**Kick-off memo: musical dancing toy robot**

Many children can't work small controls. Their therapists own large push buttons on a 3.5 mm mono plug. We need a battery floor toy for them: a robot that plays tunes, flashes lights, sways its body, swings its arms and glides about. Each press of the button starts or stops the show.

**Volume:** 200,000 a year.

**Play**
- Glides at 30 mm/s or more on fresh cells, on dry, smooth indoor floors.
- Sways 50 to 80 times a minute.
- Changes course by itself, without sensing the room.
- The face changes its expression. Chest, hands and feet light up.

**Size and mass**
- Goes into a carton space 180 mm high, 145 mm wide and 125 mm deep in whatever pose it stops, with its body square to the carton.
- 400 g at most, with cells.

**Supply**
- 4.5 V from ordinary replaceable cells.
- 3 hours of play from one set.

**Rough handling**
- EN 71-1: 110 N pressed on the head, and 90 N pulled on any part that a child can grip.
- Children will hold the body or an arm while it runs, and push the toy along. The drive must survive this and work again without repair.
- It should survive a hand twisting the body against the feet with 2 N m.
- EN 62115: cells reached only with a tool, poles marked, no harm from a reversed cell or a stalled drive.

**Interface**
- A socket for the 3.5 mm mono plug, fixed so that pulling the plug doesn't move it.

**Cost**
- Factory cost of 9 dollars at most, without cells and tooling. Motion and assembly are where such toys overrun, so justify each drive and each joint.

Processes and suppliers are open. Please bring a layout with its load cases, an order of assembly, and a frank list of what still has to be tested.

# The design

**What the brief comes down to**

Cells: the toy draws about 0.4 A, so 3 hours take 1.2 Ah. Three alkaline cells in series give 4.5 V. AAA cells hold too little at that current. Three C cells weigh about 200 g and would bring the toy to some 450 g. AA cells weigh 69 g and hold some 1.5 Ah at that current.

Sway: some 220 g rides on the waist. Friction there is 2.2 N × 0.3 × 37 mm = 24 mN m. Arms, wheels and gears add to it.

Abuse: the body held while the motor runs, the toy pushed along, an arm forced, and the 2 N m twist.

**1. One motor for sway, arms, travel and steering**

Separate motors for waist and wheels would be simpler to control. Each adds a motor, a reducer and a bridge on the board, and the 9 dollars leave little room for that. One brushed 130 motor drives a crankshaft, and a branch of the same train drives the wheels.

The motor's direction steers. Forward, both wheels drive. Backward, the right wheel is held and the toy turns about it. The cranks sway the body either way.

**2. Two cranks push the waist round**

- A ball on each end of the crankshaft runs in an upright slot in the body, 28 mm from the waist axis. For 15° each way the throw is 28 × tan 15° = 7.5 mm.
- The cranks stand half a turn apart, so they push as a couple. A single crank would also press the body sideways on its bearing.
- The waist itself is a lip of the belt in a groove round the hip bowl, 36.4 mm in radius with 0.25 mm radial play.

**3. The twist works the arms**

Rods from the crankshaft to the shoulders would add joints. Instead, a ball stud stands still on each side of the gearbox, and a forked lever on each arm straddles it. At 15° of twist the stud moves 28 × sin 15° = 7.2 mm relative to the body. A 21.7 mm lever turns that into 18.5° of swing, with the arms in opposition.

**4. From 7,400 rpm to one sway a second**

- Stages of 9:36 and three of 10:30 give 108:1. At about 7,400 rpm loaded, the cranks turn at 68 rpm.
- The axle turns 10/16 as fast, 43 rpm. On tyres 17.2 mm across when fitted, that is 39 mm/s.
- At mid-stroke the waist's 24 mN m needs 24 × 7.5/28 = 6.4 mN m at the crank. I allow 15 for everything. The motor gives about 50 in steady running and, through its fuse, 145 stalled.
- The 25 mm motor is held between two open acetal plates 25.2 mm apart. Gears are acetal and nylon; compound gears and idlers run on 2 mm steel pins. Crankshaft and axle are 3 mm steel in greased bores.

**5. Clutches where a child's hand arrives**

- A spring of about 6.5 N holds ramp teeth together on the crankshaft, the axle and each arm. I estimate slip at 70, 40 and 80 mN m.
- At mid-stroke the body therefore gives way at 70 × 28/7.5 = 260 mN m.
- At dead centre the crankshaft's clutch can't slip. The 2 N m then puts 2,000/(2 × 29) = 34 N on each ball. The crank's web, 2.4 × 6 mm, sees 34 × 8.8/14.4 = 21 MPa, which nylon bears.
- Lugs on the bowl stop the waist at 16°, one degree past its working range.

**6. Cells in the head**

The cranks' balls sweep the torso out to 31 mm, and its wall starts at 33 mm. The heels hold wheels and gears. Three cells side by side need 44 mm, and a shoe is 35 mm wide. The crown takes them under one door, at the price of a high centre of gravity.

The wheels are only 38 mm apart, so skids 0.9 mm off the floor under toes and heels catch a lean. The caster trails by 6 mm and bears on a ring of 2 mm radius, so friction doesn't keep it from swivelling.

**7. A body split left and right**

A front and back split would run through both shoulder bearings and both ball slots. A left and right split leaves them whole, and the halves close round the bowl's rim. The face opening then needs a slide in each shell's mould.

**8. Materials and processes at 200,000 a year**

- Injection moulding for the plastic pieces, except one film: ABS for shells, arms, bowl and shoes; PC where light passes; acetal and nylon for the mechanism; TPE for tyres. Walls are mostly 1.3 to 2 mm with about 1° of draft, and inside corners are rounded.
- Pins, shafts and ball studs are cold headed from wire, which saves turning them.
- Cell contacts are stamped brass, nickel plated. The face's diffuser is die-cut PET film.
- Bought: motor, 28 mm speaker, slide switch, socket, LEDs and 26 tapping screws, 22 of them the same 2.3 × 8.

**9. Leads across a twisting waist**

- All leads plug into one board in the head. Each kind has its own plug, by series or number of pins, so a mix-up is unlikely. Only the five single lamps share one.
- Motor and toe leads hang with slack for the twist, and clips on the gearbox keep them off the cranks.
- The hands' leads pass through the hollow shoulders.
- The button's socket sits in a panel hole at the nape, held by a nut and kept from turning by ribs.

**Making: what each process asks of the shape**

- The bowl's groove and the tyre seats need two slides each.
- Most gates lie where no neighbour touches them. Those of the compound gears, idlers and caster wheel sit on hubs that can rub, so they are trimmed flush.
- The cranks are pressed on in a jig that holds them half a turn apart.

**Assembly**

1. Build the clutches on their shafts. Press the right shoulder's stud into its plate, lay shafts, motor and gears in it and screw the left plate on.
2. Press on motor pinion, first gear, the left shoulder's stud and the cranks, which already carry their own studs.
3. Screw the gearbox into the bowl. Add wheels, shoes, toe caps, lamps, sole and caster.
4. Close each arm round its lamp and cannon, fit it to its shell with lever and spring, and screw the ear on.
5. Lay the left shell down. Add board, chest lamp, speaker, switch, socket and face, then the base and the crown, plugging in as each arrives.
6. Close the right shell with four screws and run the socket's nut on. Snap the chest plate on, and fit cells and door.

Service: two captive screws free the cells. The shells aren't meant to be opened again: the chest plate covers one of their four screws, and its hooks release only when the shells part. A repair inside therefore costs a chest plate.

**Check against the brief**

- Carton space: met. 161 mm high of 180, about 126 wide of 145 at full twist, about 111 deep of 125 with an arm at its farthest reach.
- Mass: met on an estimate of 325 g, of 400.
- Speed and sway: 39 mm/s and 68 a minute on fresh cells, calculated; to be tested. Without load the motor would reach 12,500 × 4.5/6/108 = 87 sways a minute. The 68 allows 19 for load and losses; the 15 mN m alone would take off 87 × 15/145 = 9 and leave 78. At 1 V a cell, the 58 without load would fall to between 39 and 49, short of the 50 asked. The motor therefore needs a winding about a fifth faster, with a fuse to suit, and has to be pulsed on fresh cells to stay below 80.
- Change of course: the held wheel provides it, always about the right wheel. To be tested, because the caster has to swivel at each reversal.
- Lights and expression: met. Brows, lower eyes and mouth light apart; chest, hands and toes have their own lamps.
- 4.5 V: met. Three hours: to be tested. The speaker's single-transistor stage draws current even when silent. At its full 0.25 A, with motor and ten lamps, the toy would draw 0.55 A and need 1.65 Ah, more than the cells hold. The show's mean must stay below 1.5/3 = 0.5 A.
- 110 N on the head: to be tested. The door's 2 mm rim carries it to the crown. The way on through shells and waist has still to be worked out.
- 90 N pull: to be tested. If it acts in the middle of the chest plate, each hook takes 45 N, 14 MPa with bending in its 2.1 × 8.4 mm section, which ABS bears. A pull at the plate's edge loads one hook more. Arms, cannons, ears, toe caps, tyres and caster have no calculation yet.
- Held or pushed: to be tested, with the clutches' slip torques. Pushed backward, the right wheel is locked by its backstop without a clutch; that 0.8 × 1.6 mm finger needs a calculation.
- 2 N m twist: to be tested. The crank holds by calculation, and so does the slot's ABS rib, 1.9 mm thick at its root. With 34 N at 4.3 mm from there, spread over 10 mm, it sees 24 MPa; at 1.5 mm it would see 39 MPa, close to its yield. The rib is as thick as the shell's wall, so a sink mark may show on the torso's side.
- EN 62115: door screws, pole signs, ribs against reversed cells and a 1.1 A resettable fuse are in place; to be tested. A stalled motor would draw about 0.75 A, too little to trip that fuse, so the clutches have to keep it from stalling. A gear jammed ahead of them would still leave the motor heating. The motor therefore has a resettable fuse of its own on the main board. It holds 0.25 A, where the dance takes about 0.2 A, and trips at 0.5 A. Its resistance of about 1 ohm lowers the stalled current to 4.5/(6 + 1) = 0.64 A, still enough to trip it, and costs 0.2 V in running, which the fall from 9,375 rpm without load to 7,400 covers. It may also trip when the body is held for long, and resets once the show is stopped. Worn cells, below 0.5 × 7 = 3.5 V, may not trip it and leave up to 0.5² × 6 = 1.5 W in the motor; if that overheats it, the controller must limit the running time. To be tested with the rotor locked, on fresh and on worn cells.
- Button socket: fits the 3.5 mm plug. Plug pull to be tested, as are the tunes and the start or stop at each press, with the controller's software.
- Cost: not costed; quotes must be set against the 9 dollars before tooling. One motor, plain bearings, headed pins and one common screw serve it.

design.py (build123d, millimetres) builds the pieces and their assembly, and ends with product, the parts list, where each made piece names the folder of its shop programs. Its other words: bodies: what moves as one, the first standing still; joins: how the copies of a body hold; joints: a tree, each at 0 in the pose drawn; couples: gears, screws, belts and cables; followers: pushed along until they touch; rolls: how it runs on the floor; cables: drawn only; order: each copy with the way it comes from, and how far; show: about six seconds of the product at work; along: threaded on before the wire is fixed; bends: pressed aside as the other moves; limbs: a latch, tab or flap that bends as part of its piece; yearly: how many are made in a year; spec: the ratings, loads, sizes and flows of such a product; drives: what moves each axis. Part 1 of 4:

FILE: design.py
"""Musical dancing toy robot.

One motor in the base drives the heel wheels and a crankshaft. The cranks twist the upper body on the
hips, and the twist rocks the arms in opposition. Forward, both wheels drive; backward, the right one is
held and the toy turns about it. Crankshaft, axle and each arm have a sprung clutch that slips when forced.
The upper body faces -Y; the base is turned under it.
"""

import functools
import math

from build123d import *


# ---------------------------------------------------------------- pose
TWIST = 15
SWING = 18.5
CASTER_TURN = -52  # the caster on the base

# ---------------------------------------------------------------- moulding and screws
DRAFT = 1
FINE_DRAFT = 0.6  # ribs, bosses and bores
WALL = 1.8  # body shells
THIN = 1.4  # arms, shoes, gearbox and small covers
PLAY = 0.15  # between mouldings that lie in one another
PRESS = 0.06  # interference on the blank of a knurled pin or shaft; the knurl's crests add 0.15
LEAD_IN = 0.3  # chamfer at the mouth of a bore
CORNER, RIB_ROOT = THIN / 2, 0.4  # radius inside, where two walls meet and at the root of a rib or boss
SHUT_OFF = 5  # lean of the faces on which cavity and core close
GATE_ROOM, GATE_HALF = 0.6, 2  # depth and half width of a flat or pocket that keeps a gate's vestige off the next piece
SCREW_D, SCREW_L, SCREW_HEAD_D, SCREW_HEAD_H = 2.3, 8, 4.4, 1.9  # pan-head tapping screw
LEVER_SCREW_L, LEVER_SCREW_FLANGE = 14, (7, 0.6)  # with a washer head
DOOR_SCREW_L, DOOR_SCREW_WAIST, DOOR_SEAT, DOOR_LIP = 12, 1.6, 6.6, 1.2  # captive: waisted over the height of its seat, which has a narrow lip
PILOT_R, CLEAR_R, WELL_R, BOSS_R = 0.95, 1.3, 2.45, 2.5  # pilot hole, clearance hole, head's well, boss
PILOT_DEEP, DEEP_PILOT, SEAT = 7.5, 16, 2  # depth of a pilot hole, and of one that cores a long boss; plastic under a head

# ---------------------------------------------------------------- body
BELT_R, BELT_Z0, BELT_Z1 = 39.3, 39.7, 50.3
TORSO_R, TORSO_Z0, TORSO_Z1, TORSO_TAPER = 35.8, 51, 94, 4
NECK_R, FLANGE_R, GROOVE_Z0, GROOVE_Z1, RIM_Z = 36.4, 37.6, 40.2, 42.6, 44.5  # waist bearing
WAIST_PLAY, WAIST_LIFT, WAIST_SLOPE = 0.25, 0.3, 11  # its radial and end play, and the slope of its faces
WAIST_STOP, WAIST_STOP_Y, WAIST_STOP_H = TWIST + 1, 14, 3.3  # lugs on the bowl's rim meet ribs in the belt
HEAD_Y, HEAD_Z, HEAD_R, HEAD_HALF = 5, 118.3, 42, 46  # the helmet's dome
FACE_Y, FACE_Z, FACE_HALF, FACE_HIGH, BEZEL = -40, 117, 49.2, 31.5, 3.5
VISOR = [(-33, 49.2, 31.5), (-26, 46.4, 31), (-18, 41.5, 30.2), (-6, 32, 28.5)]  # y, half width, half height
CREST_HALF, CREST_Y, CREST_Z, CREST_ROUND = 4, (-30.5, -20), 153.6, 0.7  # the block that hooks over the crown
SHOULDER_Z, SHOULDER_X, SHOULDER_R = 79, 35.1, 10.5
JOURNAL_R, JOURNAL_X = 7, 30.2  # the arm's hollow journal and its inner end
ARM_STOP, ARM_LUG_R, ARM_LUG_HALF, ARM_LUG_L = SWING + 2.5, 9.3, 2, 3  # two lugs on the journal run in notches of the shell
SHELL_SCREWS = [(-28.3, 55.6, 1), (28.3, 55.6, -1), (-23, 140, -1), (18, 91.5, -1)]  # y, z and the side that each is driven from
EAR_X, EAR_R, EAR_TOP_X, EAR_CAP_R, EAR_CAP_X = 37, 25, 47.4, 17, 54.8
EAR_TAB_HALF, EAR_TAB_R, EAR_TAB_H, EAR_SEAT = 4, 28, 4.4, 9.9  # the tab on top; the cap's seat, from the shell
EAR_BAND_R = EAR_CAP_R - 0.05  # the cap's rim is straight where it lies in the seat, so that it is gated above it
EAR_KEY, EAR_KEY_R = 10, 1.2  # the peg that clocks the ring
NAPE_ANGLE, NAPE_OUT = 121, 39.3  # flat for switch and socket, from the top backward
SWITCH_UP, JACK_UP = 5.3, -4.5  # their places on it; a 12 mm nut driver clears the torso
SPEAKER_Y, SPEAKER_Z = 27.8, 74
GRILLE = [(-8, 6), (-4, 9), (0, 10), (4, 9), (8, 6)]  # height from the speaker's middle, half length plus 3.2
CHEST_LAMP, CHEST_LAMP_DIP = (0, -21, 76), 35  # it looks down at the lens
HAND_CLIP = (32, -14.3, 104)  # a fork on the side wall holds the hand's lead above the lever

# ---------------------------------------------------------------- face
FACE_T, FACE_BULGE, FACE_PROUD, FACE_ROUND = 1.3, 1.4, 0.3, 0.7
MASK_Y, WINDOW_Y, DIFFUSER_Y, BAFFLE_Y, LEDGE_Y, FACE_BOARD_Y = -37.3, -35.95, -34.6, -34.3, -32.65, -27.3  # the stack
FACE_GATE_X = FACE_HALF - WALL - PLAY - GATE_ROOM  # the flat on the stack's flanges, where they are gated
EYE_X, EYE_Z, EYE_R, PUPIL_R, PUPIL_LOOK = 17.8, 115.1, 9.5, 7, (0.9, 0.6)
EYE_BAR = (111.4, 114.4)  # the bar that parts each eye and carries its pupil
BROW = [(28.8, 133.7), (5.6, 123.4), (6.2, 120.7), (11, 121.4), (22, 124.5), (31.6, 127.4)]
GLINT = [(-0.2, 2.1), (-5.5, 6), (-7.5, 0.2)]  # the wedge in the pupil, from the eye's middle
MOUTH_HALF, MOUTH_Z, MOUTH_DEEP, MOUTH_ROUND = 8.5, 101.5, 7.7, 1.2
BAFFLE_HALF, BAFFLE_Z, BAFFLE_BARS = 33.5, (92, 136), (103.5, 112.9)  # light cells
FACE_SCREWS = [(-22, 97.5), (22, 97.5)]  # x, z; they draw the whole stack on to two bosses of the mask
FACE_BOSS_R, FACE_BOSS_HOLE, FACE_BOSS_Y = 2.3, 2.7, FACE_BOARD_Y - 1.2  # radii of a boss and of its hole in window and diffuser; its end

# ---------------------------------------------------------------- chest
PLATE = [(-7.9, 80.2, 3), (-26.4, 63.6, 4), (-26.4, 51.3, 3.5), (26.4, 51.3, 3.5), (26.4, 63.6, 4), (7.9, 80.2, 3)]  # x, z, radius
LENS = [(-6.3, 75.8, 0.6), (-14, 68.8, 0.6), (-14, 55.8, 0.6), (14, 55.8, 0.6), (14, 68.8, 0.6), (6.3, 75.8, 0.6)]
PLATE_T, BORDER_W, BORDER_H, FACET, FACET_H = 2.2, 2.5, 0.5, 2.8, 0.6
HOOK_X, HOOK_Z, HOOK_T, HOOK_BARB, HOOK_PLAY = 17.6, (60.1, 68.5), 2.1, 0.9, 0.1
CATCH_Y, CATCH_RIBS = -20.6, (62.3, 66.3)  # their catch in the shell, and the heights of its two gussets
LENS_FLANGE, LENS_FLANGE_T = 1.05, 1.2
LENS_FOOT = LENS[2][1] - LENS_FLANGE + GATE_ROOM  # the flange is narrower along its lower edge, where it is gated

# ---------------------------------------------------------------- crown and cells
CROWN_TILT, CROWN_HALF, CROWN_RIM, DECK = 28, 26.2, 14.5, 16.5  # heights along the tilt, from the dome's middle
DOOR_HALF, DOOR_SIDE, DOOR_TIP, DOOR_ARC, DOOR_SCREW, DOOR_LEAN = 23.9, 29.5, 42, 45, (-4, 31.6), 12
PANEL_HALF, PANEL_SIDE, PANEL_TIP, PANEL_ARC, PANEL_H = 16.5, 29, 39.5, 20, 0.6  # the raised field on the door
DIMPLE, DIMPLE_R, DIMPLE_DEEP = (18.7, -25), 3, 0.4  # one at each of its front corners
CELL_D, CELL_L, CELL_PITCH, CELL_UP = 14.3, 50.3, 14.7, 13.7  # AA, IEC LR6
BAY_HALF, BAY_END, BAY_FLOOR, BAY_WALL = 22.3, 27.2, 6.4, 1.5
CONTACT_T, CONTACT_W, CONTACT_H, GUIDE_X = 0.4, 13, 12, 5.4
GUARD_X, GUARD_H, GUARD_PROUD = (3.2, 4.4), 9, 0.6  # ribs beside each plus contact: the cell's pip passes between them, its flat end can't
POLE_Y, POLE_L, POLE_W, POLE_DEEP = 21, 5, 1, 0.3  # plus and minus signs in the bay's floor, as EN 62115 asks
BARB_W, BARB_OUT, BARB_UP = 2.6, (0.65, 0.85), (2.3, 3.7)  # barbs for the end contacts, which their leads lock as well, and for the bridges
TAG_W, TAG_L, TAG_EYE, TAG_HOLE = 3.5, 6, 1.8, 1.2  # solder tag
CELL_SPRING_D, CELL_SPRING_WIRE, CELL_SPRING_L, CELL_SPRING_FREE = 4.8, 0.4, 3.26, 7.3
DOOR_BOSS_FOOT = 10
DOOR_WALL = 2  # the wall that the door stands on
DOOR_RIB_Y, DOOR_CHAMFER = 14, 0.4  # ribs over the cells; the chamfer on the rim clears the rounded corner of the recess
LUG_HALF, LUG_X, LUG_T, LUG_FUNNEL = 6, 32.5, 1.5, 0.8  # the crown's lugs in the shells

# ---------------------------------------------------------------- arms
SEAM_X, HUB_R, HUB_OUT = 48.3, 13, 10.2
MUZZLE_REACH, MUZZLE_DIP, FOREARM_RISE = 61, 5.6, 10  # from the shoulder's axis, in the middle of the swing
FOREARM_R, FOREARM_L, ELBOW_R = 13.9, 30, 7.6
UPPER_ARM_R, UPPER_ARM_WALL, ELBOW_BACK, ELBOW_BEND = 4.6, 2, 32.5, 6.5
CANNON_R, CANNON_DOME, CANNON_L, BARREL_PITCH = 11.4, 7.5, 14.5, 10
BARREL_R, BARREL_ROOT_R, BARREL_STEP = 3, 3.4, 9.5
CANNON_FLANGE_R, CANNON_BACK, HAND_LAMP_BACK, ARM_SCREW_BACK, ARM_SCREW_DOWN = 12.2, 4.2, 9.5, 19.5, 3
ARM_PEG, LEVER_R, LEVER_DOGS = (4.5, 6), 8.4, (3.4, 6.2)  # hub peg's y and z; radii of the lever's hub and dogs
PLUG_WAY, JOURNAL_WAY, LEVER_WAY = (3.1, 3.4), 4.1, 4.9  # window for the lamp's JST SH plug, 2.8 x 3; its middle from the axis in journal and lever

# ---------------------------------------------------------------- hips, shoes and caster
BOWL_R, BOWL_Z, BOWL_CURVE, BOWL_WALL = 38.2, 15.5, 24, 1.6
BOWL_SCREW, BOWL_SCREW_Z = (19, -3), 12.2
TOE_WIRES, TOE_WIRES_R = (20, 5.2), 2.7  # the toe lamp's plug passes this hole
BACK_FOOT, FRONT_FOOT = (19.4, 13, 27), (20.4, -21, 32)  # the gearbox's four screws in the bowl
DOWEL_X, DOWEL_R = 16.1, 1.22  # two dowels of the bowl stand in the ends of the front feet's slots
TOE, SPLAY, SHOE_L = (38.7, -30.3), 25, 52  # middle of the toe; from there to the middle of the heel
SOLE_HALF, SOLE_Z, SOLE_TOP, SOLE_RIM, SOLE_ROUND = 18.6, 2, 8.5, 2.2, 0.5
SHOE_HALF, SHOE_HIGH, SHOE_WALL = 17.5, [(0, 17.4), (9, 19.2), (18, 19.9), (28, 19.4), (40, 18.4), (52, 17.6)], 1.3  # along, height
TOE_CUT, TOE_LEAN = -5.6, 12
CAP_BACK, CAP_LEAN, CAP_Z = 8, 20, 7  # the toe cap's edge under the shoe
EYELETS, EYELET_OUT, LACE_W, LACE_H = (3, 11, 19), 14, 1.3, 0.7
DRUM_R, NOTCH_TOP = 21.5, 13.2  # the pedestal between the shoes
HEEL_HALF, HEEL_Y = 18, 34.5
HEEL_TOP, HEEL_DIP, HEEL_DIP_R = 28.5, 25.3, 25  # the heel ends under the bowl in a land: its height at the corners and in the middle
SHOE_SCREW, SHOE_SCREW_Z, TOE_LAMP, TOE_LAMP_Z = 17, 16, 5, 13  # along the shoe, and heights
SKID_Z = 0.9
CASTER_Y, CASTER_TRAIL, CASTER_R, CASTER_W = -29.5, 6, 5, 6
CASTER_BOSS_R, CASTER_BOSS_Z, CASTER_NECK_R, CASTER_NECK_Z = 5.6, 20.8, 4, 16.6
CASTER_FLARE = [(5.7, 25, 12), (7.9, 34)]  # radius, height: the boss flows up into the bowl
THRUST_R, THRUST_H = 2, 0.3  # the fork bears on this small ring only, so that it swivels freely
FORK_HALF, FORK_HUB, FORK_TOP, FORK_COLLAR, FORK_NOSE = 5.1, 6.8, 11.8, 13.9, 5.3
CASTER_PIN_D, CASTER_PIN_L, CASTER_PIN_HEAD, CASTER_SEAT_Z = 2.5, 13.5, (3.8, 1), 25.3

# ---------------------------------------------------------------- drive
MODULE, BACKLASH, SHIFT = 0.5, 0.14, 0.3  # the pinions' teeth are shifted out and the wheels' in
FACE_W, PINION_W, GEAR_STEP = 2.5, 3.3, 3
MOTOR_TEETH, FIRST_TEETH, PINION_TEETH, WHEEL_TEETH, AXLE_TEETH = 9, 36, 10, 30, 16  # 108 : 1 to the cranks
MOTOR_PINION_L, FIRST_PINION_L, FIRST_HUB = 3.7, 3.5, (0.4, 3.4)  # hub: its shoulder and its length
PIN_D, PIN_L = 2, 20  # gear pins
RUN, SLIDE = 0.07, 0.11  # play on a radius: greased bores on steel; bores on a moulding, or that pass over a knurl
BOX_IN, BOX_T, BOX_RIM = 12.6, 1.5, 3  # gearbox: inner face from the middle, plate, rim
BOX_OUT = BOX_IN + BOX_T
BEARING_X, HUB_X = BOX_IN - 1, BOX_OUT + 0.25  # inner end of the shafts' bearings; inner face of cranks and wheels
BOX_OUTLINE = [(15.5, 3.9, 4.5), (26.5, 3.9, 4.5), (26.5, 33, 12), (19.5, 55, 12), (15, 62, 6), (7, 69, 8), (5.5, 106, 5), (-5.5, 106, 5),
               (-7, 69, 12), (-17.6, 54, 10), (-19.2, 40, 12), (-19.2, 19.2, 7), (12, 19.2, 0.8)]  # y, z, radius
BOX_POSTS = [(0, 88), (12.6, 56), (7, 24.6), (-14.2, 40.6)]
TOE_CLIP, MOTOR_CLIP, CLIP_HALF, CLIP_GAP = (7.5, 63.5), (-6.5, 62.5), 1.5, 1.3  # hooks that keep the wires off the cranks
CRANK_AT, AXLE_AT, SECOND_AT = (0, 59), (21, 8.5), (-7.5, 49.5)  # y, z of the shafts
FOURTH_WAY = -39  # from the third shaft to the first of the wheel branch
SECOND_X, FIRST_X = 11.6, 14.4  # outer face of the second gear; inner face of the first
FIRST_SHAFT_X = (-14, 17.8)
SHAFT_D, SHAFT_STEP, SHAFT_HALF, TIP_D, SHAFT_KNURL = 3, 18.2, 21.5, 2.5, (3.6, 9)  # crankshaft and axle
COLLAR_R, COLLAR_X = 3.1, (PLAY - BEARING_X, PLAY + 1 - BEARING_X)  # their collar, which seats the spring
BALL_X, BALL_D, STUD_D, STUD_L, STUD_OUT = 28, 4.5, 2.5, 10, 4.5  # ball studs
THROW = BALL_X * math.tan(math.radians(TWIST))
CRANK_R, CRANK_FACE, CRANK_T = THROW + 2.8, BALL_X - STUD_OUT - 2, 2  # the crank's disc
CRANK_WEB = (2.4, 6)  # width and depth of the web from hub to stud: at dead centre it bears a forced twist of 2 N m
LEVER_L = BALL_X * math.sin(math.radians(TWIST)) / math.tan(math.radians(SWING))
SLOT_HALF, SLOT_X = BALL_D / 2 + PLAY, 26.5  # slots for the balls
SPRING_D, SPRING_WIRE, SPRING_L, SPRING_FREE, SPRING_POST_R = 6, 0.5, 5, 12, 2.35  # the four clutch springs press with 6.5 N
SPRING_X = COLLAR_X[1] + SPRING_L
DOG_H, DOG_FLANK = 0.6, 50  # the crankshaft slips at about 0.07 N m, the axle at 0.04, an arm at 0.08
CLUTCH_R, CLUTCH_DOGS, AXLE_DOGS = 5.4, 6, 4
CLUTCH_T, CLUTCH_L, SLEEVE_R, OUTPUT_FLOOR = 1.3, 4.6, 2.65, 5  # disc and sleeve; the sleeve's room in the output gear
WHEEL_R, WHEEL_W, TYRE_T, TYRE_W, TYRE_STRETCH = 8.5, 7.7, 1.5, 5, 0.15
TYRE_KEY_W, TYRE_KEY_H, TYRE_KEY_PITCH = 1.2, 0.5, 3.6  # six keys on the rim lie in grooves of the tyre
TYRE_FITTED_R = math.sqrt(WHEEL_R ** 2 + (WHEEL_R - TYRE_T) ** 2 - (WHEEL_R - TYRE_T - TYRE_STRETCH) ** 2)
WHEEL_ROOM = 0.7  # between the stretched tyre and its window in the sole
WHEEL_FLANGE, WHEEL_FLANGE_R, WHEEL_BEAD = (0.3, 2), 7.7, 0.25  # the tyre lies between flange and bead
RATCHET_TEETH, RATCHET_R, RATCHET_DEEP, PAWL_T, PAWL_PRELOAD = 6, 5.9, 0.5, 0.8, 0.1
BACKSTOP_TEETH, BACKSTOP_DEEP, BACKSTOP_LEAN, BACKSTOP_W = 12, 0.6, 15, 1.85  # teeth on the right wheel's flange, and the finger that holds them

# ---------------------------------------------------------------- boards and bought units
BOARD_T = 1.6
MAIN_BOARD_Z, MAIN_BOARD_HALF, MAIN_BOARD_Y, BOARD_TONGUE = 109, 25.8, 17.5, (10, 34)  # underside, half length, half width; tongue: half width, end
BOARD_GUIDE_X, BOARD_FUNNEL = 6, 1.5  # mouth of the left shell's guides; lead-in of the tongues' sockets
JST_EH, JST_PH, JST_ZH, JST_GH, JST_SH, PICOBLADE = (2.5, 8.1), (2, 8), (1.5, 5.6), (1.25, 7.3), (1, 6.3), (1.25, 5.7)
FRONT_ROW, BACK_ROW = -12.8, 3  # the two rows in which they stand on the main board
# what is plugged in last has its socket on the half of the board that stands out of the left shell
PLUGS = {"right hand": (-22, FRONT_ROW, JST_SH), "cells": (-14.8, FRONT_ROW, JST_EH), "motor": (-7, FRONT_ROW, JST_PH),
         "chest": (0.6, FRONT_ROW, JST_SH), "face": (10.6, FRONT_ROW, JST_PH), "left hand": (22, FRONT_ROW, JST_SH),
         "right toe": (-21, BACK_ROW, JST_SH), "left toe": (-14, BACK_ROW, JST_SH), "speaker": (-4, BACK_ROW, JST_ZH), "socket": (5, BACK_ROW, JST_GH), "switch": (14, BACK_ROW, PICOBLADE)}
FACE_PADS, FACE_PAD_PITCH = (10.6, 96), 3.6  # x, z of the face board's four wire holes
LIGHT_WIRE, POWER_WIRE = 0.8, 1  # 30 and 26 AWG
LED_R, LED_FLANGE_R, LED_L, LED_LEG, LED_LEG_L = 2.5, 2.9, 8.6, 1.25, 4  # 5 mm LED; its legs from the axis, and their clipped length
MOTOR_D, MOTOR_FLATS, MOTOR_L, MOTOR_CAP, MOTOR_TABS = 20.1, 15.1, 25, 5, 3  # 130 motor
MOTOR_SHAFT_D, MOTOR_SHAFT_L, MOTOR_BOSS_D, MOTOR_BOSS_H, MOTOR_TAB_OUT = 2, 9, 6.1, 1.6, 6.6
SPEAKER_D = 28  # outside diameter
SPEAKER_H = 5  # depth over all
SPEAKER_RIM = 2  # width of the gasket on the rim
SPEAKER_RIM_H = 0.6  # gasket thickness
SPEAKER_TRAY = 2.6  # basket depth, rim to floor
SPEAKER_FLOOR = 22  # diameter of the basket's floor
SPEAKER_CUP = 13.5  # magnet cup diameter
SPEAKER_VENT = 2.2  # vents in the floor
SWITCH_L, SWITCH_W, SWITCH_H, SWITCH_LEVER, SWITCH_TRAVEL, SWITCH_PIN_L = 8.6, 4.4, 4.5, (2, 1.5, 4), 2, 3.2
JACK_BODY, JACK_OFF, JACK_NECK_D, JACK_NECK_L, JACK_BORE, JACK_NUT = (9, 10.5, 10), -0.75, 6, 4.5, 3.6, (8, 1.8)  # for a 3.5 mm mono plug
JACK_TAGS, JACK_TAG = [(0, 3.6), (0, -5.4)], (1.2, 0.3, 3.5)


# ================================================================ shared geometry
STANDING = (Align.CENTER, Align.CENTER, Align.MIN)


def sin(angle):
    return math.sin(math.radians(angle))


def cos(angle):
    return math.cos(math.radians(angle))


def tan(angle):
    return math.tan(math.radians(angle))


def polar(radius, angle, about=(0, 0)):
    return about[0] + radius * cos(angle), about[1] + radius * sin(angle)


def bearing(a, b):
    return math.degrees(math.atan2(b[1] - a[1], b[0] - a[0]))


def outline(corners, plane=Plane.XY, grow=0.0):
    """A closed wire through corners (x, y) or (x, y, radius), pushed outward by grow."""
    points = [Vector(*c[:2]) for c in corners]
    sense = math.copysign(1, sum(a.cross(b).Z for a, b in zip(points, points[1:] + points[:1])))
    stops = []
    for k, p in enumerate(points):
        come, go = (p - points[k - 1]).normalized(), (points[(k + 1) % len(points)] - p).normalized()
        turn = math.atan2(come.cross(go).Z, come.dot(go))
        p += (come + go).normalized().cross(Vector(0, 0, sense)) * (grow / math.cos(turn / 2))
        if len(corners[k]) > 2:
            radius = max(corners[k][2] + grow * math.copysign(1, turn * sense), 0.2)
            back = radius * math.tan(abs(turn) / 2)
            stops.append([p - come * back, p + (go - come).normalized() * (radius / math.cos(turn / 2) - radius), p + go * back])
        else:
            stops.append([p])
    stops = [[plane.from_local_coords(p) for p in stop] for stop in stops]
    edges = []
    for stop, after in zip(stops, stops[1:] + stops[:1]):
        edges += [Edge.make_three_point_arc(*stop)] if len(stop) > 1 else []
        edges.append(Edge.make_line(stop[-1], after[0]))
    return Wire(edges)


def sketch(corners, plane=Plane.XY, grow=0.0):
    return Face(outline(corners, plane, grow))


def prism(corners, plane, height, draft=DRAFT, grow=0.0):
    """The outline, drawn from its plane over height (against the normal if negative) and narrowing by the draft."""
    with BuildPart() as feature:
        if draft:
            loft([sketch(corners, plane, grow), sketch(corners, plane.offset(height), grow - abs(height) * tan(draft))], ruled=True)
        else:
            extrude(sketch(corners, plane, grow), amount=height, dir=plane.z_dir)
    return feature.solid()


def oblong(x0, x1, y0, y1, *radius):
    return [(x, y, *radius) for x, y in ((x0, y0), (x1, y0), (x1, y1), (x0, y1))]


def mirrored(corners):
    """An outline from its right half."""
    return corners + [(-x, *rest) for x, *rest in corners[::-1]]


def taper(plane, first, second, length):
    with BuildPart(plane) as feature:
        if first == second:
            Cylinder(first, length, align=STANDING)
        else:
            Cone(first, second, length, align=STANDING)
    return feature.solid()


def peg(start, end, radius, draft=FINE_DRAFT):
    """A round boss or hole with this radius at its start, narrowing toward its end by the draft."""
    way = Vector(end) - Vector(start)
    return taper(Plane(start, z_dir=way), radius, radius - way.length * tan(draft), way.length)


def turned(corners, plane=Plane.XY):
    """A profile of (radius, height) corners, revolved about the plane's normal."""
    side = Plane(plane.origin, x_dir=plane.x_dir, z_dir=-plane.y_dir)
    with BuildPart() as feature:
        revolve(sketch(corners, side), Axis(plane.origin, plane.z_dir))
    return feature.solid()


def spheroid(radius, half, plane):
    """Half an ellipse revolved about the plane's normal: radius across it, half along it."""
    side = Plane(plane.origin, x_dir=plane.z_dir, z_dir=plane.y_dir)
    arc = Edge.make_ellipse(half, radius, side, start_angle=0, end_angle=180)
    with BuildPart() as feature:
        revolve(Face(Wire([arc, Edge.make_line(arc @ 1, arc @ 0)])), Axis(plane.origin, plane.z_dir))
    return feature.solid()


def saw(count, start, end, height):
    """A ratchet's outline at a height: over each tooth its radius runs from start to end, and jumps back."""
    pitch, edges = 360 / count, []
    for k in range(count):
        ramp = [(*polar(start + (end - start) * f, (k + f) * pitch), height) for f in (0, 0.5, 1)]
        edges += [Edge.make_three_point_arc(*ramp), Edge.make_line(ramp[2], (*polar(start, (k + 1) * pitch), height))]
    return Face(Wire(edges))


def dogs(plane, count, inner, outer, grow=0.0):
    """A clutch's ramp teeth, standing on a plane; the first lies on the plane's X. Grown, they are its notches."""
    top, foot = 0.4 + grow, 0.4 + grow + DOG_H / tan(DOG_FLANK)
    section = [(-foot, 0), (foot, 0), (top, DOG_H + grow), (-top, DOG_H + grow)]
    return [Location(plane) * Rot(0, 0, k * 360 / count) * prism(section, across(inner - 2 * grow), outer - inner + 4 * grow, 0) for k in range(count)]


def across(x):
    """The plane square to the shoulders at x; its coordinates are y and z."""
    return Plane.YZ.offset(x)


def facing(y):
    """The plane square to the line of sight at y; its coordinates are x and z, and its normal points forward."""
    return Plane.XZ.offset(-y)


def level(z):
    return Plane.XY.offset(z)


def creases(shape):
    """The edges of a solid at which its faces meet at an angle."""
    faces = {}
    for face in shape.faces():
        for edge in face.edges():
            faces.setdefault(edge, []).append(face)
    return ShapeList(edge for edge, pair in faces.items() if len(pair) == 2 and pair[0].normal_at(edge @ 0.5).get_angle(pair[1].normal_at(edge @ 0.5)) > 20)


def lying_in(edges, plane):
    return ShapeList(edge for edge in edges if all(abs(plane.to_local_coords(edge @ t).Z) < 0.001 for t in (0, 0.3, 0.6)))


def lamp_seat(at, way):
    """The room of a 5 mm LED between two half seats: a groove for its flange, and bores for its dome and leads."""
    return turned([(0, -4.5), (1.9, -4.5), (1.9, -0.05), (LED_FLANGE_R + 0.1, -0.05), (LED_FLANGE_R + 0.1, 1.1), (LED_R + 0.1, 1.1), (LED_R + 0.1, 4), (0, 4)], Plane(at, z_dir=way))


def lead_in(at, way, radius, deep=LEAD_IN):
    """The chamfer at the mouth of a hole that runs from at along way."""
    return taper(Plane(at, z_dir=way), radius + deep, radius - 0.05, deep + 0.05)


def funnel(corners, plane, size, play=0.0):
    """The lead-in at the mouth of a pocket with this outline, which runs from the plane along its normal."""
    return prism(corners, plane, (size + 0.1) / tan(35), 35, play + size)


def screw_well(seat, way, deep, draft=FINE_DRAFT):
    """The well for a screw's head and the driver, from its seat outward."""
    return peg(seat, Vector(seat) + Vector(way) * deep, WELL_R, -draft)


def spigot_seat(y, z, way=1):
    """At a seam on x = 0: the recess for the other half's boss, with its lead-in, and the screw's hole behind it."""
    return turned([(0, -1), (BOSS_R + LEAD_IN, -1), (BOSS_R + LEAD_IN, 0), (BOSS_R - 0.05, 0.45), (BOSS_R - 0.05, 1), (CLEAR_R, 1), (CLEAR_R, 4), (0, 4)], Plane((0, y, z), z_dir=(way, 0, 0)))


BASE = Rot(0, 0, TWIST)
HEAD = Plane((0, HEAD_Y, HEAD_Z), x_dir=(0, 0, -1), z_dir=(1, 0, 0))
CROWN = Plane((0, HEAD_Y, HEAD_Z), x_dir=(1, 0, 0), z_dir=(0, sin(CROWN_TILT), cos(CROWN_TILT)))
NAPE = Plane((0, HEAD_Y, HEAD_Z), x_dir=(-1, 0, 0), z_dir=(0, sin(NAPE_ANGLE), cos(NAPE_ANGLE))).offset(NAPE_OUT)
SHOE = Plane((*TOE, 0), x_dir=(-sin(SPLAY), cos(SPLAY), 0), z_dir=(0, 0, 1))  # the left one: x runs from toe to heel, y inward
FOREARM = Plane((0, -MUZZLE_REACH * cos(MUZZLE_DIP), -MUZZLE_REACH * sin(MUZZLE_DIP)), x_dir=(1, 0, 0), z_dir=(0, -cos(FOREARM_RISE), sin(FOREARM_RISE))).offset(-CANNON_L)
CHEST_BEAM = Vector(0, -cos(CHEST_LAMP_DIP), -sin(CHEST_LAMP_DIP))
ARM_SCREW = FOREARM.from_local_coords((0, -ARM_SCREW_DOWN, -ARM_SCREW_BACK))


# ================================================================ body shells
def torso_r(z):
    return TORSO_R - (z - TORSO_Z0) * tan(TORSO_TAPER)


def torso(grow, low=45, high=TORSO_Z1):
    return turned([(0, low), (torso_r(low) + grow, low), (torso_r(high) + grow, high), (0, high)], Plane.XY.rotated((0, 0, 90)))


def oval(half, high, start=None):
    """The face's oval; top and bottom lean from the seam by the draft. With start: its left half, from that x."""
    end, radius = high - half * tan(DRAFT), high - half * tan(DRAFT) - 0.2
    side = [(half, FACE_Z - end, radius), (half, FACE_Z + end, radius)]
    if start is not None:
        return [(start, FACE_Z - high + start * tan(DRAFT)), *side, (start, FACE_Z + high - start * tan(DRAFT))]
    return [(0, FACE_Z - high), *side, (0, FACE_Z + high), *[(-x, z, r) for x, z, r in side[::-1]]]


def bezel_plane(y):
    """The bezel's faces lean back from the seam by the draft."""
    return Plane((0, y, 0), x_dir=(cos(DRAFT), sin(DRAFT), 0), z_dir=(sin(DRAFT), -cos(DRAFT), 0))


def face_opening(deep):
    """The left half of the bezel's opening, from the groove forward."""
    return prism(oval(FACE_HALF - BEZEL, FACE_HIGH - BEZEL, -2), facing(MASK_Y + 0.5), deep, 0)


def visor(rows):
    with BuildPart() as feature:
        loft([sketch(oval(half, high, -4), facing(y)) for y, half, high in rows])
    return feature.solid()


def dome(grow):
    """The helmet's dome, with the flat at the nape."""
    flat = Plane(NAPE.offset(grow).origin, z_dir=NAPE.z_dir * cos(FINE_DRAFT) + Vector(sin(FINE_DRAFT), 0, 0))
    return spheroid(HEAD_R + grow, HEAD_HALF + grow, HEAD).split(flat, Keep.BOTTOM)


def ear_pocket(grow):
    return peg((EAR_X - grow, HEAD_Y, HEAD_Z), (60, HEAD_Y, HEAD_Z), EAR_R + PLAY + grow, -DRAFT)


def side_socket(plane, half, low, high, start, play, lead):
    """A socket on the shell's side wall for a flat tongue, with a funnel at its mouth."""
    tongue, wall = oblong(-half, half, low, high), lead + play + 0.6
    outside = prism(oblong(-half - wall, half + wall, low - wall, high + wall, 1), plane.offset(start), 12, -FINE_DRAFT)
    return outside - prism(tongue, plane.offset(start - 1), EAR_X - WALL - start + 0.6, FINE_DRAFT, play) - funnel(tongue, plane.offset(start), lead, play)


def board_guide(way):
    """A channel in the left shell for the main board's front (-1) or back (1) edge; it holds the board level while the right shell comes on."""
    low, high, mouth = MAIN_BOARD_Z, MAIN_BOARD_Z + BOARD_T, across(BOARD_GUIDE_X)
    edge = oblong(way * (MAIN_BOARD_Y - 3), way * MAIN_BOARD_Y, low, high)
    channel = prism(oblong(way * (MAIN_BOARD_Y - 1.2), way * (MAIN_BOARD_Y + 1.5), low - 1.5, high + 1.5), mouth, EAR_X - 1 - BOARD_GUIDE_X, -FINE_DRAFT)
    return channel - prism(edge, mouth, BOARD_TONGUE[1] - BOARD_GUIDE_X, FINE_DRAFT, 0.32) - funnel(edge, mouth, 0.6, 0.32)


def hand_clip():
    x, y, z = HAND_CLIP
    slot = oblong(y - LIGHT_WIRE - 0.1, y + LIGHT_WIRE + 0.1, z - 1, z + 2.3)
    return prism(oblong(y - 2.3, y + 2.3, z, z + 1.3), across(x - 2.5), 6.5, -FINE_DRAFT) - prism(slot, across(x - 2.5), 4, 1.5) - funnel(slot, across(x - 2.5), 0.6)


def arm_notch(way):
    """The notch in the shoulder's boss in which a lug of the arm runs, in front (-1) or behind (1)."""
    def corner(radius, up):
        y, z = polar(radius, up * ARM_STOP, polar(up * ARM_LUG_HALF, up * ARM_STOP + 90))
        return way * y, SHOULDER_Z + z

    deep = ARM_LUG_L + PLAY
    return prism([corner(4, -1), corner(13, -1), corner(13, 1), corner(4, 1)], across(SHOULDER_X), -deep) & peg((SHOULDER_X, 0, SHOULDER_Z), (SHOULDER_X - deep, 0, SHOULDER_Z), ARM_LUG_R + 0.25)


@functools.cache
def half_skin():
    """The outside of the left half of helmet, torso and belt."""
    with BuildPart() as bezel:
        add(prism(oval(FACE_HALF, FACE_HIGH, -4), facing(VISOR[0][0]), 9, 0))
        split(bisect_by=bezel_plane(FACE_Y), keep=Keep.BOTTOM)
        fillet([e for e in bezel.faces().sort_by(Axis.Y)[0].edges() if e.center().X > -3.9], 1.2)
    with BuildPart() as crest:
        add(prism([(CREST_Y[0], 146), (CREST_Y[1], 146), (CREST_Y[1], CREST_Z, 0.9), (CREST_Y[0], CREST_Z, 1.2)], across(-1), CREST_HALF + 1))
        fillet([e for e in crest.faces().sort_by(Axis.X)[-1].edges() if e.center().Z > 147], CREST_ROUND)
    with BuildPart() as skin:
        add(dome(0))
        add(visor(VISOR))
        add(bezel.part)
        add(turned([(0, BELT_Z0), (BELT_R, BELT_Z0, 0.6), (BELT_R, BELT_Z1, 1.3), (TORSO_R, TORSO_Z0), (torso_r(TORSO_Z1), TORSO_Z1), (0, TORSO_Z1)], Plane.XY.rotated((0, 0, 180))))
        add(crest.part)
        add(peg((25, 0, SHOULDER_Z), (SHOULDER_X, 0, SHOULDER_Z), SHOULDER_R + 0.3))
        add([ear_pocket(0), arm_notch(1), arm_notch(-1)], mode=Mode.SUBTRACT)
        split(bisect_by=Plane.YZ)
    return skin.part


@functools.cache
def half_room():
    """The inside of that half with its openings, less the ribs and bosses that both halves have."""
    slope, lip, band = tan(WAIST_SLOPE), NECK_R + WAIST_PLAY, FLANGE_R + WAIST_PLAY
    under = GROOVE_Z0 - (BELT_R + 0.2 - NECK_R) * slope
    belt = [(0, under), (BELT_R + 0.2, under), (lip, GROOVE_Z0 - WAIST_PLAY * slope), (lip, GROOVE_Z1 - WAIST_LIFT), (band, GROOVE_Z1 - WAIST_LIFT + (band - lip) * slope),
            (band, BELT_Z1 - WALL, WALL / 2), (torso_r(49.3) - WALL, 49.3), (torso_r(TORSO_Z1 + 2) - WALL, TORSO_Z1 + 2), (0, TORSO_Z1 + 2)]
    crown_side = Plane(CROWN.origin, x_dir=CROWN.y_dir, z_dir=(1, 0, 0))
    nape_side = Plane(NAPE.origin, x_dir=NAPE.z_dir, z_dir=(1, 0, 0))
    with BuildPart() as groove:  # for the window, mask and baffle
        add(prism(oval(FACE_HALF - WALL, FACE_HIGH - WALL, -3), facing(LEDGE_Y), 8, 0))
        split(bisect_by=bezel_plane(FACE_Y + WALL), keep=Keep.BOTTOM)
        fillet([e for e in creases(groove.part) if e.center().X > 0], RIB_ROOT)
    with BuildPart() as crown_gap:
        add(spheroid(HEAD_R + 0.1, HEAD_HALF + 0.1, HEAD))
        low, wide = CROWN_RIM - 0.3, CROWN_HALF + PLAY
        add(prism([(-2, low), (wide, CROWN_RIM - 0.03), (wide - 30 * tan(DRAFT), CROWN_RIM + 30), (-2, CROWN_RIM + 30)], Plane(CROWN.origin + CROWN.y_dir * 50, x_dir=(1, 0, 0), z_dir=-CROWN.y_dir), 100, 0), mode=Mode.INTERSECT)
    with BuildPart() as room:
        add(dome(-WALL))
        split(bisect_by=across(EAR_X - WALL), keep=Keep.BOTTOM)
        fillet(lying_in(room.edges(), across(EAR_X - WALL)), WALL / 2)  # round the flat behind the ear
        add(visor([(LEDGE_Y - 0.5, FACE_HALF - 4.2, FACE_HIGH - WALL - 0.3), *[(y, half - WALL - 0.3, high - WALL) for y, half, high in VISOR[1:]]]))
        add(groove.part)
        add(turned(belt, Plane.XY.rotated((0, 0, 180))))
        add(ear_pocket(WALL), mode=Mode.SUBTRACT)
        fillet([e for e in room.edges(Select.NEW) if e.bounding_box().max.X > EAR_X], WALL / 2)
        add(prism(oblong(CREST_Y[0] + WALL, -25, 144, CREST_Z - WALL, 0.5), across(-1), CREST_HALF + 1 - WALL))  # cores the crest
        add(crown_gap.part)
        add(face_opening(6))
        # the slot for the crank's ball, the shoulder's bearing and the waist's stops
        low, high = CRANK_AT[1] - THROW - 1.4, CRANK_AT[1] + THROW + 1.8
        add([prism(oblong(side * SLOT_HALF, side * (SLOT_HALF + WALL), low, high), across(SLOT_X), 10, -FINE_DRAFT) for side in (1, -1)], mode=Mode.SUBTRACT)
        fillet(room.edges(Select.NEW), RIB_ROOT)
        add(funnel(oblong(-SLOT_HALF, SLOT_HALF, low - 1, high + 1), across(SLOT_X), 0.7))
        add(peg((JOURNAL_X + PLAY, 0, SHOULDER_Z), (SHOULDER_X, 0, SHOULDER_Z), JOURNAL_R + WALL, -DRAFT), mode=Mode.SUBTRACT)
        fillet(room.edges(Select.NEW), RIB_ROOT)
        add(peg((28, 0, SHOULDER_Z), (SHOULDER_X + 1, 0, SHOULDER_Z), JOURNAL_R + 0.22))
        add([prism(oblong(side * WAIST_STOP_Y, side * (WAIST_STOP_Y + 2), RIM_Z + 0.5, 49.5), across(30), 6, -FINE_DRAFT) for side in (1, -1)], mode=Mode.SUBTRACT)
        # sockets for the crown's lug and the main board's tongue, and the clip for the hand's lead
        add([side_socket(crown_side, LUG_HALF, CROWN_RIM, CROWN_RIM + LUG_T, CROWN_HALF + 1.5, PLAY, LUG_FUNNEL),
             side_socket(Plane.YZ, BOARD_TONGUE[0], MAIN_BOARD_Z, MAIN_BOARD_Z + BOARD_T, MAIN_BOARD_HALF + 0.4, 0.22, BOARD_FUNNEL)], mode=Mode.SUBTRACT)
        fillet(room.edges(Select.NEW), RIB_ROOT)
        add(hand_clip(), mode=Mode.SUBTRACT)
        # the window for the chest's light and hook, the lamp's seat, and the hook's catch with its gussets
        edge, low, high = HOOK_X + HOOK_PLAY, HOOK_Z[0] - PLAY, HOOK_Z[1] + PLAY
        add(prism([(-2, low - 0.25), (edge, low), (edge, high), (11, high + 0.1, 1), (5, 73.7, 1), (-2, 74)], facing(-26.5), 10.5, 0))
        add(prism(oblong(-1.1, 2.2, -4.3, 4.3), Plane(CHEST_LAMP, x_dir=CHEST_BEAM, z_dir=(1, 0, 0)), 30, -FINE_DRAFT) - lamp_seat(CHEST_LAMP, CHEST_BEAM), mode=Mode.SUBTRACT)
        fillet(room.edges(Select.NEW), RIB_ROOT)
        add(prism(oblong(CATCH_Y - 2, CATCH_Y, low, high), across(edge), 12, -FINE_DRAFT), mode=Mode.SUBTRACT)
        add([prism(oblong(-32, CATCH_Y - 1, z - 0.6, z + 0.6), across(edge), 10, -FINE_DRAFT) for z in CATCH_RIBS], mode=Mode.SUBTRACT)
        fillet(room.edges(Select.NEW), RIB_ROOT)
        # three ribs with flared notches hold the speaker's rim behind the grille
        rim = turned([(0, -3), (12.3, -3), (12.3, -1.8), (13.2, -1.2), (14.1, -1.2), (14.1, 0.1), (13.2, 0.1), (12.3, 0.7), (12.3, 9), (0, 9)], Plane((0, SPEAKER_Y, SPEAKER_Z), z_dir=(0, 1, 0)))
        for rise, start in ((-10, 7.6), (0, 12.5), (10, 7.6)):
            add(prism(oblong(SPEAKER_Y - 2.5, 36, SPEAKER_Z + rise - 0.6, SPEAKER_Z + rise + 0.6), across(start), 20, -FINE_DRAFT) - rim, mode=Mode.SUBTRACT)
            fillet(room.edges(Select.NEW), RIB_ROOT)
        for rise, half in GRILLE:
            z = SPEAKER_Z + rise
            add(prism([(-2, z - 0.95), (half - 3.2, z - 0.8, 0.7), (half - 3.2, z + 0.8, 0.7), (-2, z + 0.95)], facing(38), 9.5, 0))
        # a channel holds the switch and a rib keeps the socket from turning; lever and neck come out at the nape
        back, half = -WALL - SWITCH_H - 0.1, SWITCH_W / 2 + 0.1
        channel = prism(oblong(back - 1.1, -0.5, SWITCH_UP - half - 1.1, SWITCH_UP + half + 1.1), nape_side.offset(1), 30, -FINE_DRAFT)
        channel -= prism(oblong(back, 1, SWITCH_UP - half, SWITCH_UP + half), nape_side, SWITCH_L / 2 + 0.1, FINE_DRAFT)
        channel -= funnel(oblong(back, 1, SWITCH_UP - half, SWITCH_UP + half), nape_side.offset(1), 0.5)
        channel -= prism(oblong(back + 0.6, 1, SWITCH_UP - half + 0.6, SWITCH_UP + half - 0.6), nape_side, 30, FINE_DRAFT)
        channel -= prism(oblong(back - 3, back + 1, SWITCH_UP - 0.9, SWITCH_UP + 0.9), nape_side, SWITCH_L / 2 + 0.3, FINE_DRAFT)
        add(channel, mode=Mode.SUBTRACT)
        add(prism(oblong(-WALL - 3.5, -0.5, JACK_UP + 2.9, JACK_UP + 4.1), nape_side.offset(JACK_BODY[0] / 2 + PLAY), 25, -FINE_DRAFT), mode=Mode.SUBTRACT)
        fillet(room.edges(Select.NEW), RIB_ROOT)
        add(prism(oblong(-2.5, 2.5, SWITCH_UP - 1.25, SWITCH_UP + 1.25, 0.4), NAPE.offset(-3), 4, 0))
        add(peg(NAPE.from_local_coords((0, JACK_UP, -3)), NAPE.from_local_coords((0, JACK_UP, 1)), JACK_NECK_D / 2 + 0.1, 0))
        # the ear's screw and key
        add(peg((33, HEAD_Y, HEAD_Z), (EAR_X + 1, HEAD_Y, HEAD_Z), CLEAR_R + 0.05))
        add(peg((33, HEAD_Y, HEAD_Z + EAR_KEY), (EAR_X + 1, HEAD_Y, HEAD_Z + EAR_KEY), EAR_KEY_R + PLAY))
        split(bisect_by=across(-1.5))
    return room.part


@functools.cache
def shell_bodies(side):
    """Outside and inside of the left (1) or right (-1) shell. A screw's boss reaches across the seam into the other shell's well."""
    wells, bosses = ([(y, z) for y, z, driven in SHELL_SCREWS if driven == way] for way in (side, -side))
    with BuildPart() as skin:
        add(half_skin())
        add([peg((-1.3, y, z), (1, y, z), BOSS_R + 0.3, 0) for y, z in bosses])
        add([screw_well((1 + THIN, y, z), (1, 0, 0), 50) for y, z in wells], mode=Mode.SUBTRACT)
    with BuildPart() as room:
        add(half_room())
        if side > 0:
            add([board_guide(1), board_guide(-1)], mode=Mode.SUBTRACT)
        for y, z in bosses + wells:
            if (y, z) in bosses:
                add(peg((-1, y, z), (45, y, z), BOSS_R - 0.15, -FINE_DRAFT) - peg((-1, y, z), (DEEP_PILOT, y, z), PILOT_R), mode=Mode.SUBTRACT)
            else:
                add(peg((0, y, z), (45, y, z), WELL_R + 1.2, -FINE_DRAFT) - spigot_seat(y, z), mode=Mode.SUBTRACT)
            if abs(z - TORSO_Z1) > 2 * WELL_R:  # the one at the neck runs out into the crease of helmet and torso
                fillet(room.edges(Select.NEW), RIB_ROOT)
    return [body if side > 0 else body.mirror(Plane.YZ) for body in (skin.part, room.part)]


def shell_half(side):
    skin, room = shell_bodies(side)
    with BuildPart() as shell:
        add(skin)
        add(room, mode=Mode.SUBTRACT)
    return shell.part


def make_left_shell():
    return shell_half(1)


def make_right_shell():
    return shell_half(-1)

# ================================================================ ears
def make_ear_ring():
    """Stands on z = 0, the shell's seat; its tab points to -X."""
    top = EAR_TOP_X - EAR_X
    with BuildPart() as ring:
        add(turned([(0, 0), (EAR_R, 0), (EAR_R - 0.5, top - 4.5, 4), (EAR_CAP_R + 2.4, top, 1.5), (0, top)], Plane.XY.rotated((0, 0, 90))))
        add(prism(oblong(-EAR_TAB_R, -20, -EAR_TAB_HALF, EAR_TAB_HALF, 2), level(0), EAR_TAB_H, 12))
        add(ear_ring_room(), mode=Mode.SUBTRACT)
        add(peg((0, 0, top - THIN - 0.5), (0, 0, top + 1), BOSS_R + 0.1), mode=Mode.SUBTRACT)
        add(peg((0, 0, EAR_SEAT), (0, 0, top + 1), EAR_CAP_R + PLAY, 0), mode=Mode.SUBTRACT)  # seat of the cap
        add(peg((-EAR_KEY, 0, -1.5), (-EAR_KEY, 0, top - THIN), EAR_KEY_R, -FINE_DRAFT))
    return ring.part


def ear_ring_room():
    top = EAR_TOP_X - EAR_X
    with BuildPart() as room:
        add(turned([(0, -1), (EAR_R - THIN + 0.1, -1), (EAR_R - 0.5 - THIN, top - 5.1, 2.6), (EAR_CAP_R + 1.9, top - THIN - 0.4, 1), (0, top - THIN - 0.4)], Plane.XY.rotated((0, 0, 90))))
        add(prism(oblong(-EAR_TAB_R + THIN, -20, THIN - EAR_TAB_HALF, EAR_TAB_HALF - THIN, 1.2), level(-1), EAR_TAB_H + 1 - THIN, 12))
    return room.part


def make_ear_cap():
    base, top = EAR_SEAT, EAR_CAP_X - EAR_X
    with BuildPart() as cap:
        add(spheroid(EAR_CAP_R, top - base, level(base)))
        add(spheroid(EAR_CAP_R - THIN - 0.2, top - base - THIN, level(base)), mode=Mode.SUBTRACT)
        add(peg((0, 0, base), (0, 0, top + 1), EAR_BAND_R, 0), mode=Mode.INTERSECT)
        add(peg((0, 0, 0), (0, 0, top - 0.7), BOSS_R - 0.2, -FINE_DRAFT))
        add(peg((0, 0, 0), (0, 0, top - 2.2), PILOT_R), mode=Mode.SUBTRACT)
    return cap.part


# ================================================================ face
def domed(inset, back):
    """The oval, inset from the bezel's opening, from the diffuser forward to the face's dome, moved back by so much."""
    half, high, reach = FACE_HALF - BEZEL - PLAY, FACE_HIGH - BEZEL - PLAY, 50
    radius, top = half ** 2 / (2 * FACE_BULGE), FACE_Y - FACE_PROUD + back
    arc = [(r, top + radius - math.sqrt(radius ** 2 - r * r), FACE_Z) for r in (0, reach / 2, reach)]
    profile = Wire([Edge.make_three_point_arc(*arc), *Wire.make_polygon([arc[2], (reach, -30, FACE_Z), (0, -30, FACE_Z), arc[0]], close=False).edges()])
    with BuildPart() as pane:
        add(prism(oval(half, high), facing(DIFFUSER_Y + 1), 9, 3, 0.2 - inset))
        revolve(Face(profile), Axis((0, 0, FACE_Z), (0, 1, 0)), mode=Mode.INTERSECT)
    return pane.solid()


def face_flange(back, front):
    """It lies in the bezel's groove; a flat at its left end keeps the gate's vestige off the shell."""
    flange = prism(oval(FACE_HALF - WALL - PLAY, FACE_HIGH - WALL - PLAY), facing(back), back - front)
    return flange.split(across(FACE_GATE_X), Keep.BOTTOM)


def make_window():
    """A smoked pane that nests in the mask and closes its openings."""
    with BuildPart() as window:
        add(domed(FACE_T + PLAY, FACE_T + 0.05))
        split(bisect_by=facing(DIFFUSER_Y))
        add(face_flange(DIFFUSER_Y, WINDOW_Y))
        add(window_room(), mode=Mode.SUBTRACT)
    return window.part


def window_room():
    with BuildPart() as room:
        add(domed(2 * FACE_T + PLAY, 2 * FACE_T + 0.05))
        add([peg((x, DIFFUSER_Y, z), (x, FACE_Y, z), FACE_BOSS_HOLE) for x, z in FACE_SCREWS])  # for the mask's bosses
    return room.part


def face_bosses():
    """The mask's screw bosses, which reach through window and diffuser into the baffle."""
    return [peg((x, FACE_BOSS_Y, z), (x, FACE_Y + 1.1, z), FACE_BOSS_R, -FINE_DRAFT) - peg((x, FACE_BOSS_Y, z), (x, FACE_Y + 1.7, z), PILOT_R) for x, z in FACE_SCREWS]


def make_face_mask():
    """The glossy black oval in the bezel; eyes, brows and mouth are cut out of it."""
    with BuildPart() as flange:  # chamfered for the rounded corner of the shells' groove
        add(face_flange(WINDOW_Y, MASK_Y))
        chamfer(flange.edges().group_by(Axis.Y)[0], LEAD_IN)
    with BuildPart() as mask:
        add(domed(0, 0))
        fillet([e for e in mask.edges().filter_by(GeomType.BSPLINE) if e.bounding_box().max.Y < FACE_Y + 2], FACE_ROUND)
        split(bisect_by=facing(WINDOW_Y))
        add(flange.part)
        add(face_mask_room(), mode=Mode.SUBTRACT)
        add(face_bosses())
    return mask.part


def face_mask_room():
    with BuildSketch(facing(WINDOW_Y)) as face:
        for side in (1, -1):
            with Locations((side * EYE_X, EYE_Z)):
                Circle(EYE_R)
            add(sketch([(side * x, z) for x, z in BROW][::side]))
        for side in (1, -1):
            with Locations((side * EYE_X + PUPIL_LOOK[0], EYE_Z + PUPIL_LOOK[1])):
                Circle(PUPIL_R, mode=Mode.SUBTRACT)
            add(sketch([(side * EYE_X + x, EYE_Z + z) for x, z in GLINT]))
        with Locations((0, sum(EYE_BAR) / 2)):
            Rectangle(2 * FACE_HALF, EYE_BAR[1] - EYE_BAR[0], mode=Mode.SUBTRACT)
        with BuildLine():
            lip = ThreePointArc((-MOUTH_HALF, MOUTH_Z), (0, MOUTH_Z - MOUTH_DEEP), (MOUTH_HALF, MOUTH_Z))
            Line(lip @ 1, lip @ 0)
        make_face()
        fillet([v for v in face.vertices() if abs(abs(v.X) - MOUTH_HALF) < 0.01], MOUTH_ROUND)
    with BuildPart() as room:
        add(domed(FACE_T, FACE_T))
        extrude(face.sketch, amount=5)
        add(face_bosses(), mode=Mode.SUBTRACT)
    return room.part


def make_diffuser():
    """Milky film behind the mask."""
    with BuildPart() as film:
        with BuildSketch():
            add(sketch(diffuser_outline()))
            with Locations(*[(x, z - FACE_Z) for x, z in FACE_SCREWS]):
                Circle(FACE_BOSS_HOLE, mode=Mode.SUBTRACT)
        extrude(amount=BAFFLE_Y - DIFFUSER_Y)
    return film.part


def diffuser_outline():
    return oblong(WALL + 0.4 - FACE_HALF, FACE_HALF - WALL - 0.4, WALL + 0.9 - FACE_HIGH, FACE_HIGH - WALL - 0.9, FACE_HIGH - WALL - 1.2)


def baffle_outline():
    return [(-BAFFLE_HALF + 7, BAFFLE_Z[0], 5), (BAFFLE_HALF - 7, BAFFLE_Z[0], 5), (BAFFLE_HALF, 104, 8), (BAFFLE_HALF, BAFFLE_Z[1], 4), (-BAFFLE_HALF, BAFFLE_Z[1], 4), (-BAFFLE_HALF, 104, 8)]


def make_baffle():
    """Five light cells, for brows, lower eyes and mouth, on a flange; the face board closes them."""
    deep, rib = FACE_BOARD_Y - BAFFLE_Y, 0.55
    with BuildPart() as baffle:
        add(face_flange(BAFFLE_Y, BAFFLE_Y + THIN))
        add(prism(baffle_outline(), facing(BAFFLE_Y), -deep, grow=THIN))
        fillet(lying_in(baffle.edges(Select.NEW), facing(BAFFLE_Y + THIN)), CORNER)
        add(prism(baffle_outline(), facing(BAFFLE_Y), -deep, -DRAFT), mode=Mode.SUBTRACT)
        for z in BAFFLE_BARS:
            add(prism(oblong(-BAFFLE_HALF - 0.2, BAFFLE_HALF + 0.2, z - rib, z + rib), facing(FACE_BOARD_Y), deep, -FINE_DRAFT))
        add(prism(oblong(-rib, rib, BAFFLE_BARS[0], BAFFLE_Z[1] + 0.4), facing(FACE_BOARD_Y), deep, -FINE_DRAFT))
        for x, z in FACE_SCREWS:
            add(prism(oblong(x - rib, x + rib, BAFFLE_Z[0] - 0.4, BAFFLE_BARS[0]), facing(FACE_BOARD_Y), deep, -FINE_DRAFT))
        fillet([e for e in creases(baffle.part) if e.bounding_box().size.Y > deep - 0.1], RIB_ROOT)  # the cells' corners
        for x, z in FACE_SCREWS:
            add(peg((x, FACE_BOARD_Y, z), (x, BAFFLE_Y, z), FACE_BOSS_R + 1.3, -FINE_DRAFT))  # a cup for the mask's boss
            add([peg((x, FACE_BOSS_Y, z), (x, BAFFLE_Y, z), FACE_BOSS_R + 0.1, -FINE_DRAFT), peg((x, FACE_BOARD_Y, z), (x, FACE_BOSS_Y, z), CLEAR_R, 0),
                 lead_in((x, BAFFLE_Y, z), (0, 1, 0), FACE_BOSS_R + PLAY)], mode=Mode.SUBTRACT)
    return baffle.part


def face_board_outline():
    return [(x, z - FACE_Z) for x, z in ((-26, 92.5), (26, 92.5), (33.5, 104), (33.5, 136), (-33.5, 136), (-33.5, 104))]


def make_face_board():
    """Carries five LEDs."""
    with BuildPart() as board:
        with BuildSketch():
            add(sketch(face_board_outline()))
            with Locations(*[(x, z - FACE_Z) for x, z in FACE_SCREWS]):
                Circle(CLEAR_R + 0.05, mode=Mode.SUBTRACT)
        extrude(amount=BOARD_T)
    return board.part


def main_board_outline():
    x, y, (half, end) = MAIN_BOARD_HALF, MAIN_BOARD_Y, BOARD_TONGUE
    return mirrored([(x, -y, 0.8), (x, -half, 1), (end, -half, 1), (end, half, 1), (x, half, 1), (x, y, 0.8)])


def make_main_board():
    """Controller, voice chip, motor bridge, two fuses and sockets, all on top; it slides into the left shell's guides, and a tongue at each end lies in a shell."""
    with BuildPart() as board:
        with BuildSketch():
            add(sketch(main_board_outline()))
        extrude(amount=BOARD_T)
    return board.part


# ================================================================ chest
def chest_patch(corners, inner, outer, grow=0.0, draft=DRAFT):
    """The part of an outline, seen from the front, that lies between two distances from the torso."""
    return (prism(corners, facing(-18), 24, draft, grow + 16 * tan(draft)) & torso(outer)) - torso(inner)


def lens_openings():
    """The lens's window, and the rebate for its flange."""
    return [prism(LENS, facing(-30), 10, DRAFT, 0.2), chest_patch(LENS, -1, LENS_FLANGE_T + 0.05, LENS_FLANGE + PLAY)]


def chest_hook(side):
    """A spring hook that snaps behind a catch in the shell; it comes free when the shells are parted."""
    crest, tip, root = CATCH_Y + 0.05, CATCH_Y + 3.1, -32
    plan = [(HOOK_X - HOOK_T - 0.2, root), (HOOK_X, root), (HOOK_X, crest), (HOOK_X + HOOK_BARB, crest), (HOOK_X + HOOK_BARB, crest + 0.6), (HOOK_X - 0.3, tip), (HOOK_X - HOOK_T + 0.1, tip)]
    return prism([(side * x, y) for x, y in plan], level(HOOK_Z[1]), HOOK_Z[0] - HOOK_Z[1] - 0.5, FINE_DRAFT) & prism(oblong(0, side * 20, *HOOK_Z), facing(root - 0.5), -15, FINE_DRAFT, -0.01)


def make_chest_plate():
    with BuildPart() as plate:
        add(chest_patch(PLATE, 0.05, PLATE_T + BORDER_H))
        add(chest_patch(PLATE, PLATE_T, 4, -BORDER_W, -DRAFT), mode=Mode.SUBTRACT)  # the field inside the border
        add(lens_openings(), mode=Mode.SUBTRACT)
        add([chest_hook(1), chest_hook(-1)])
    return plate.part
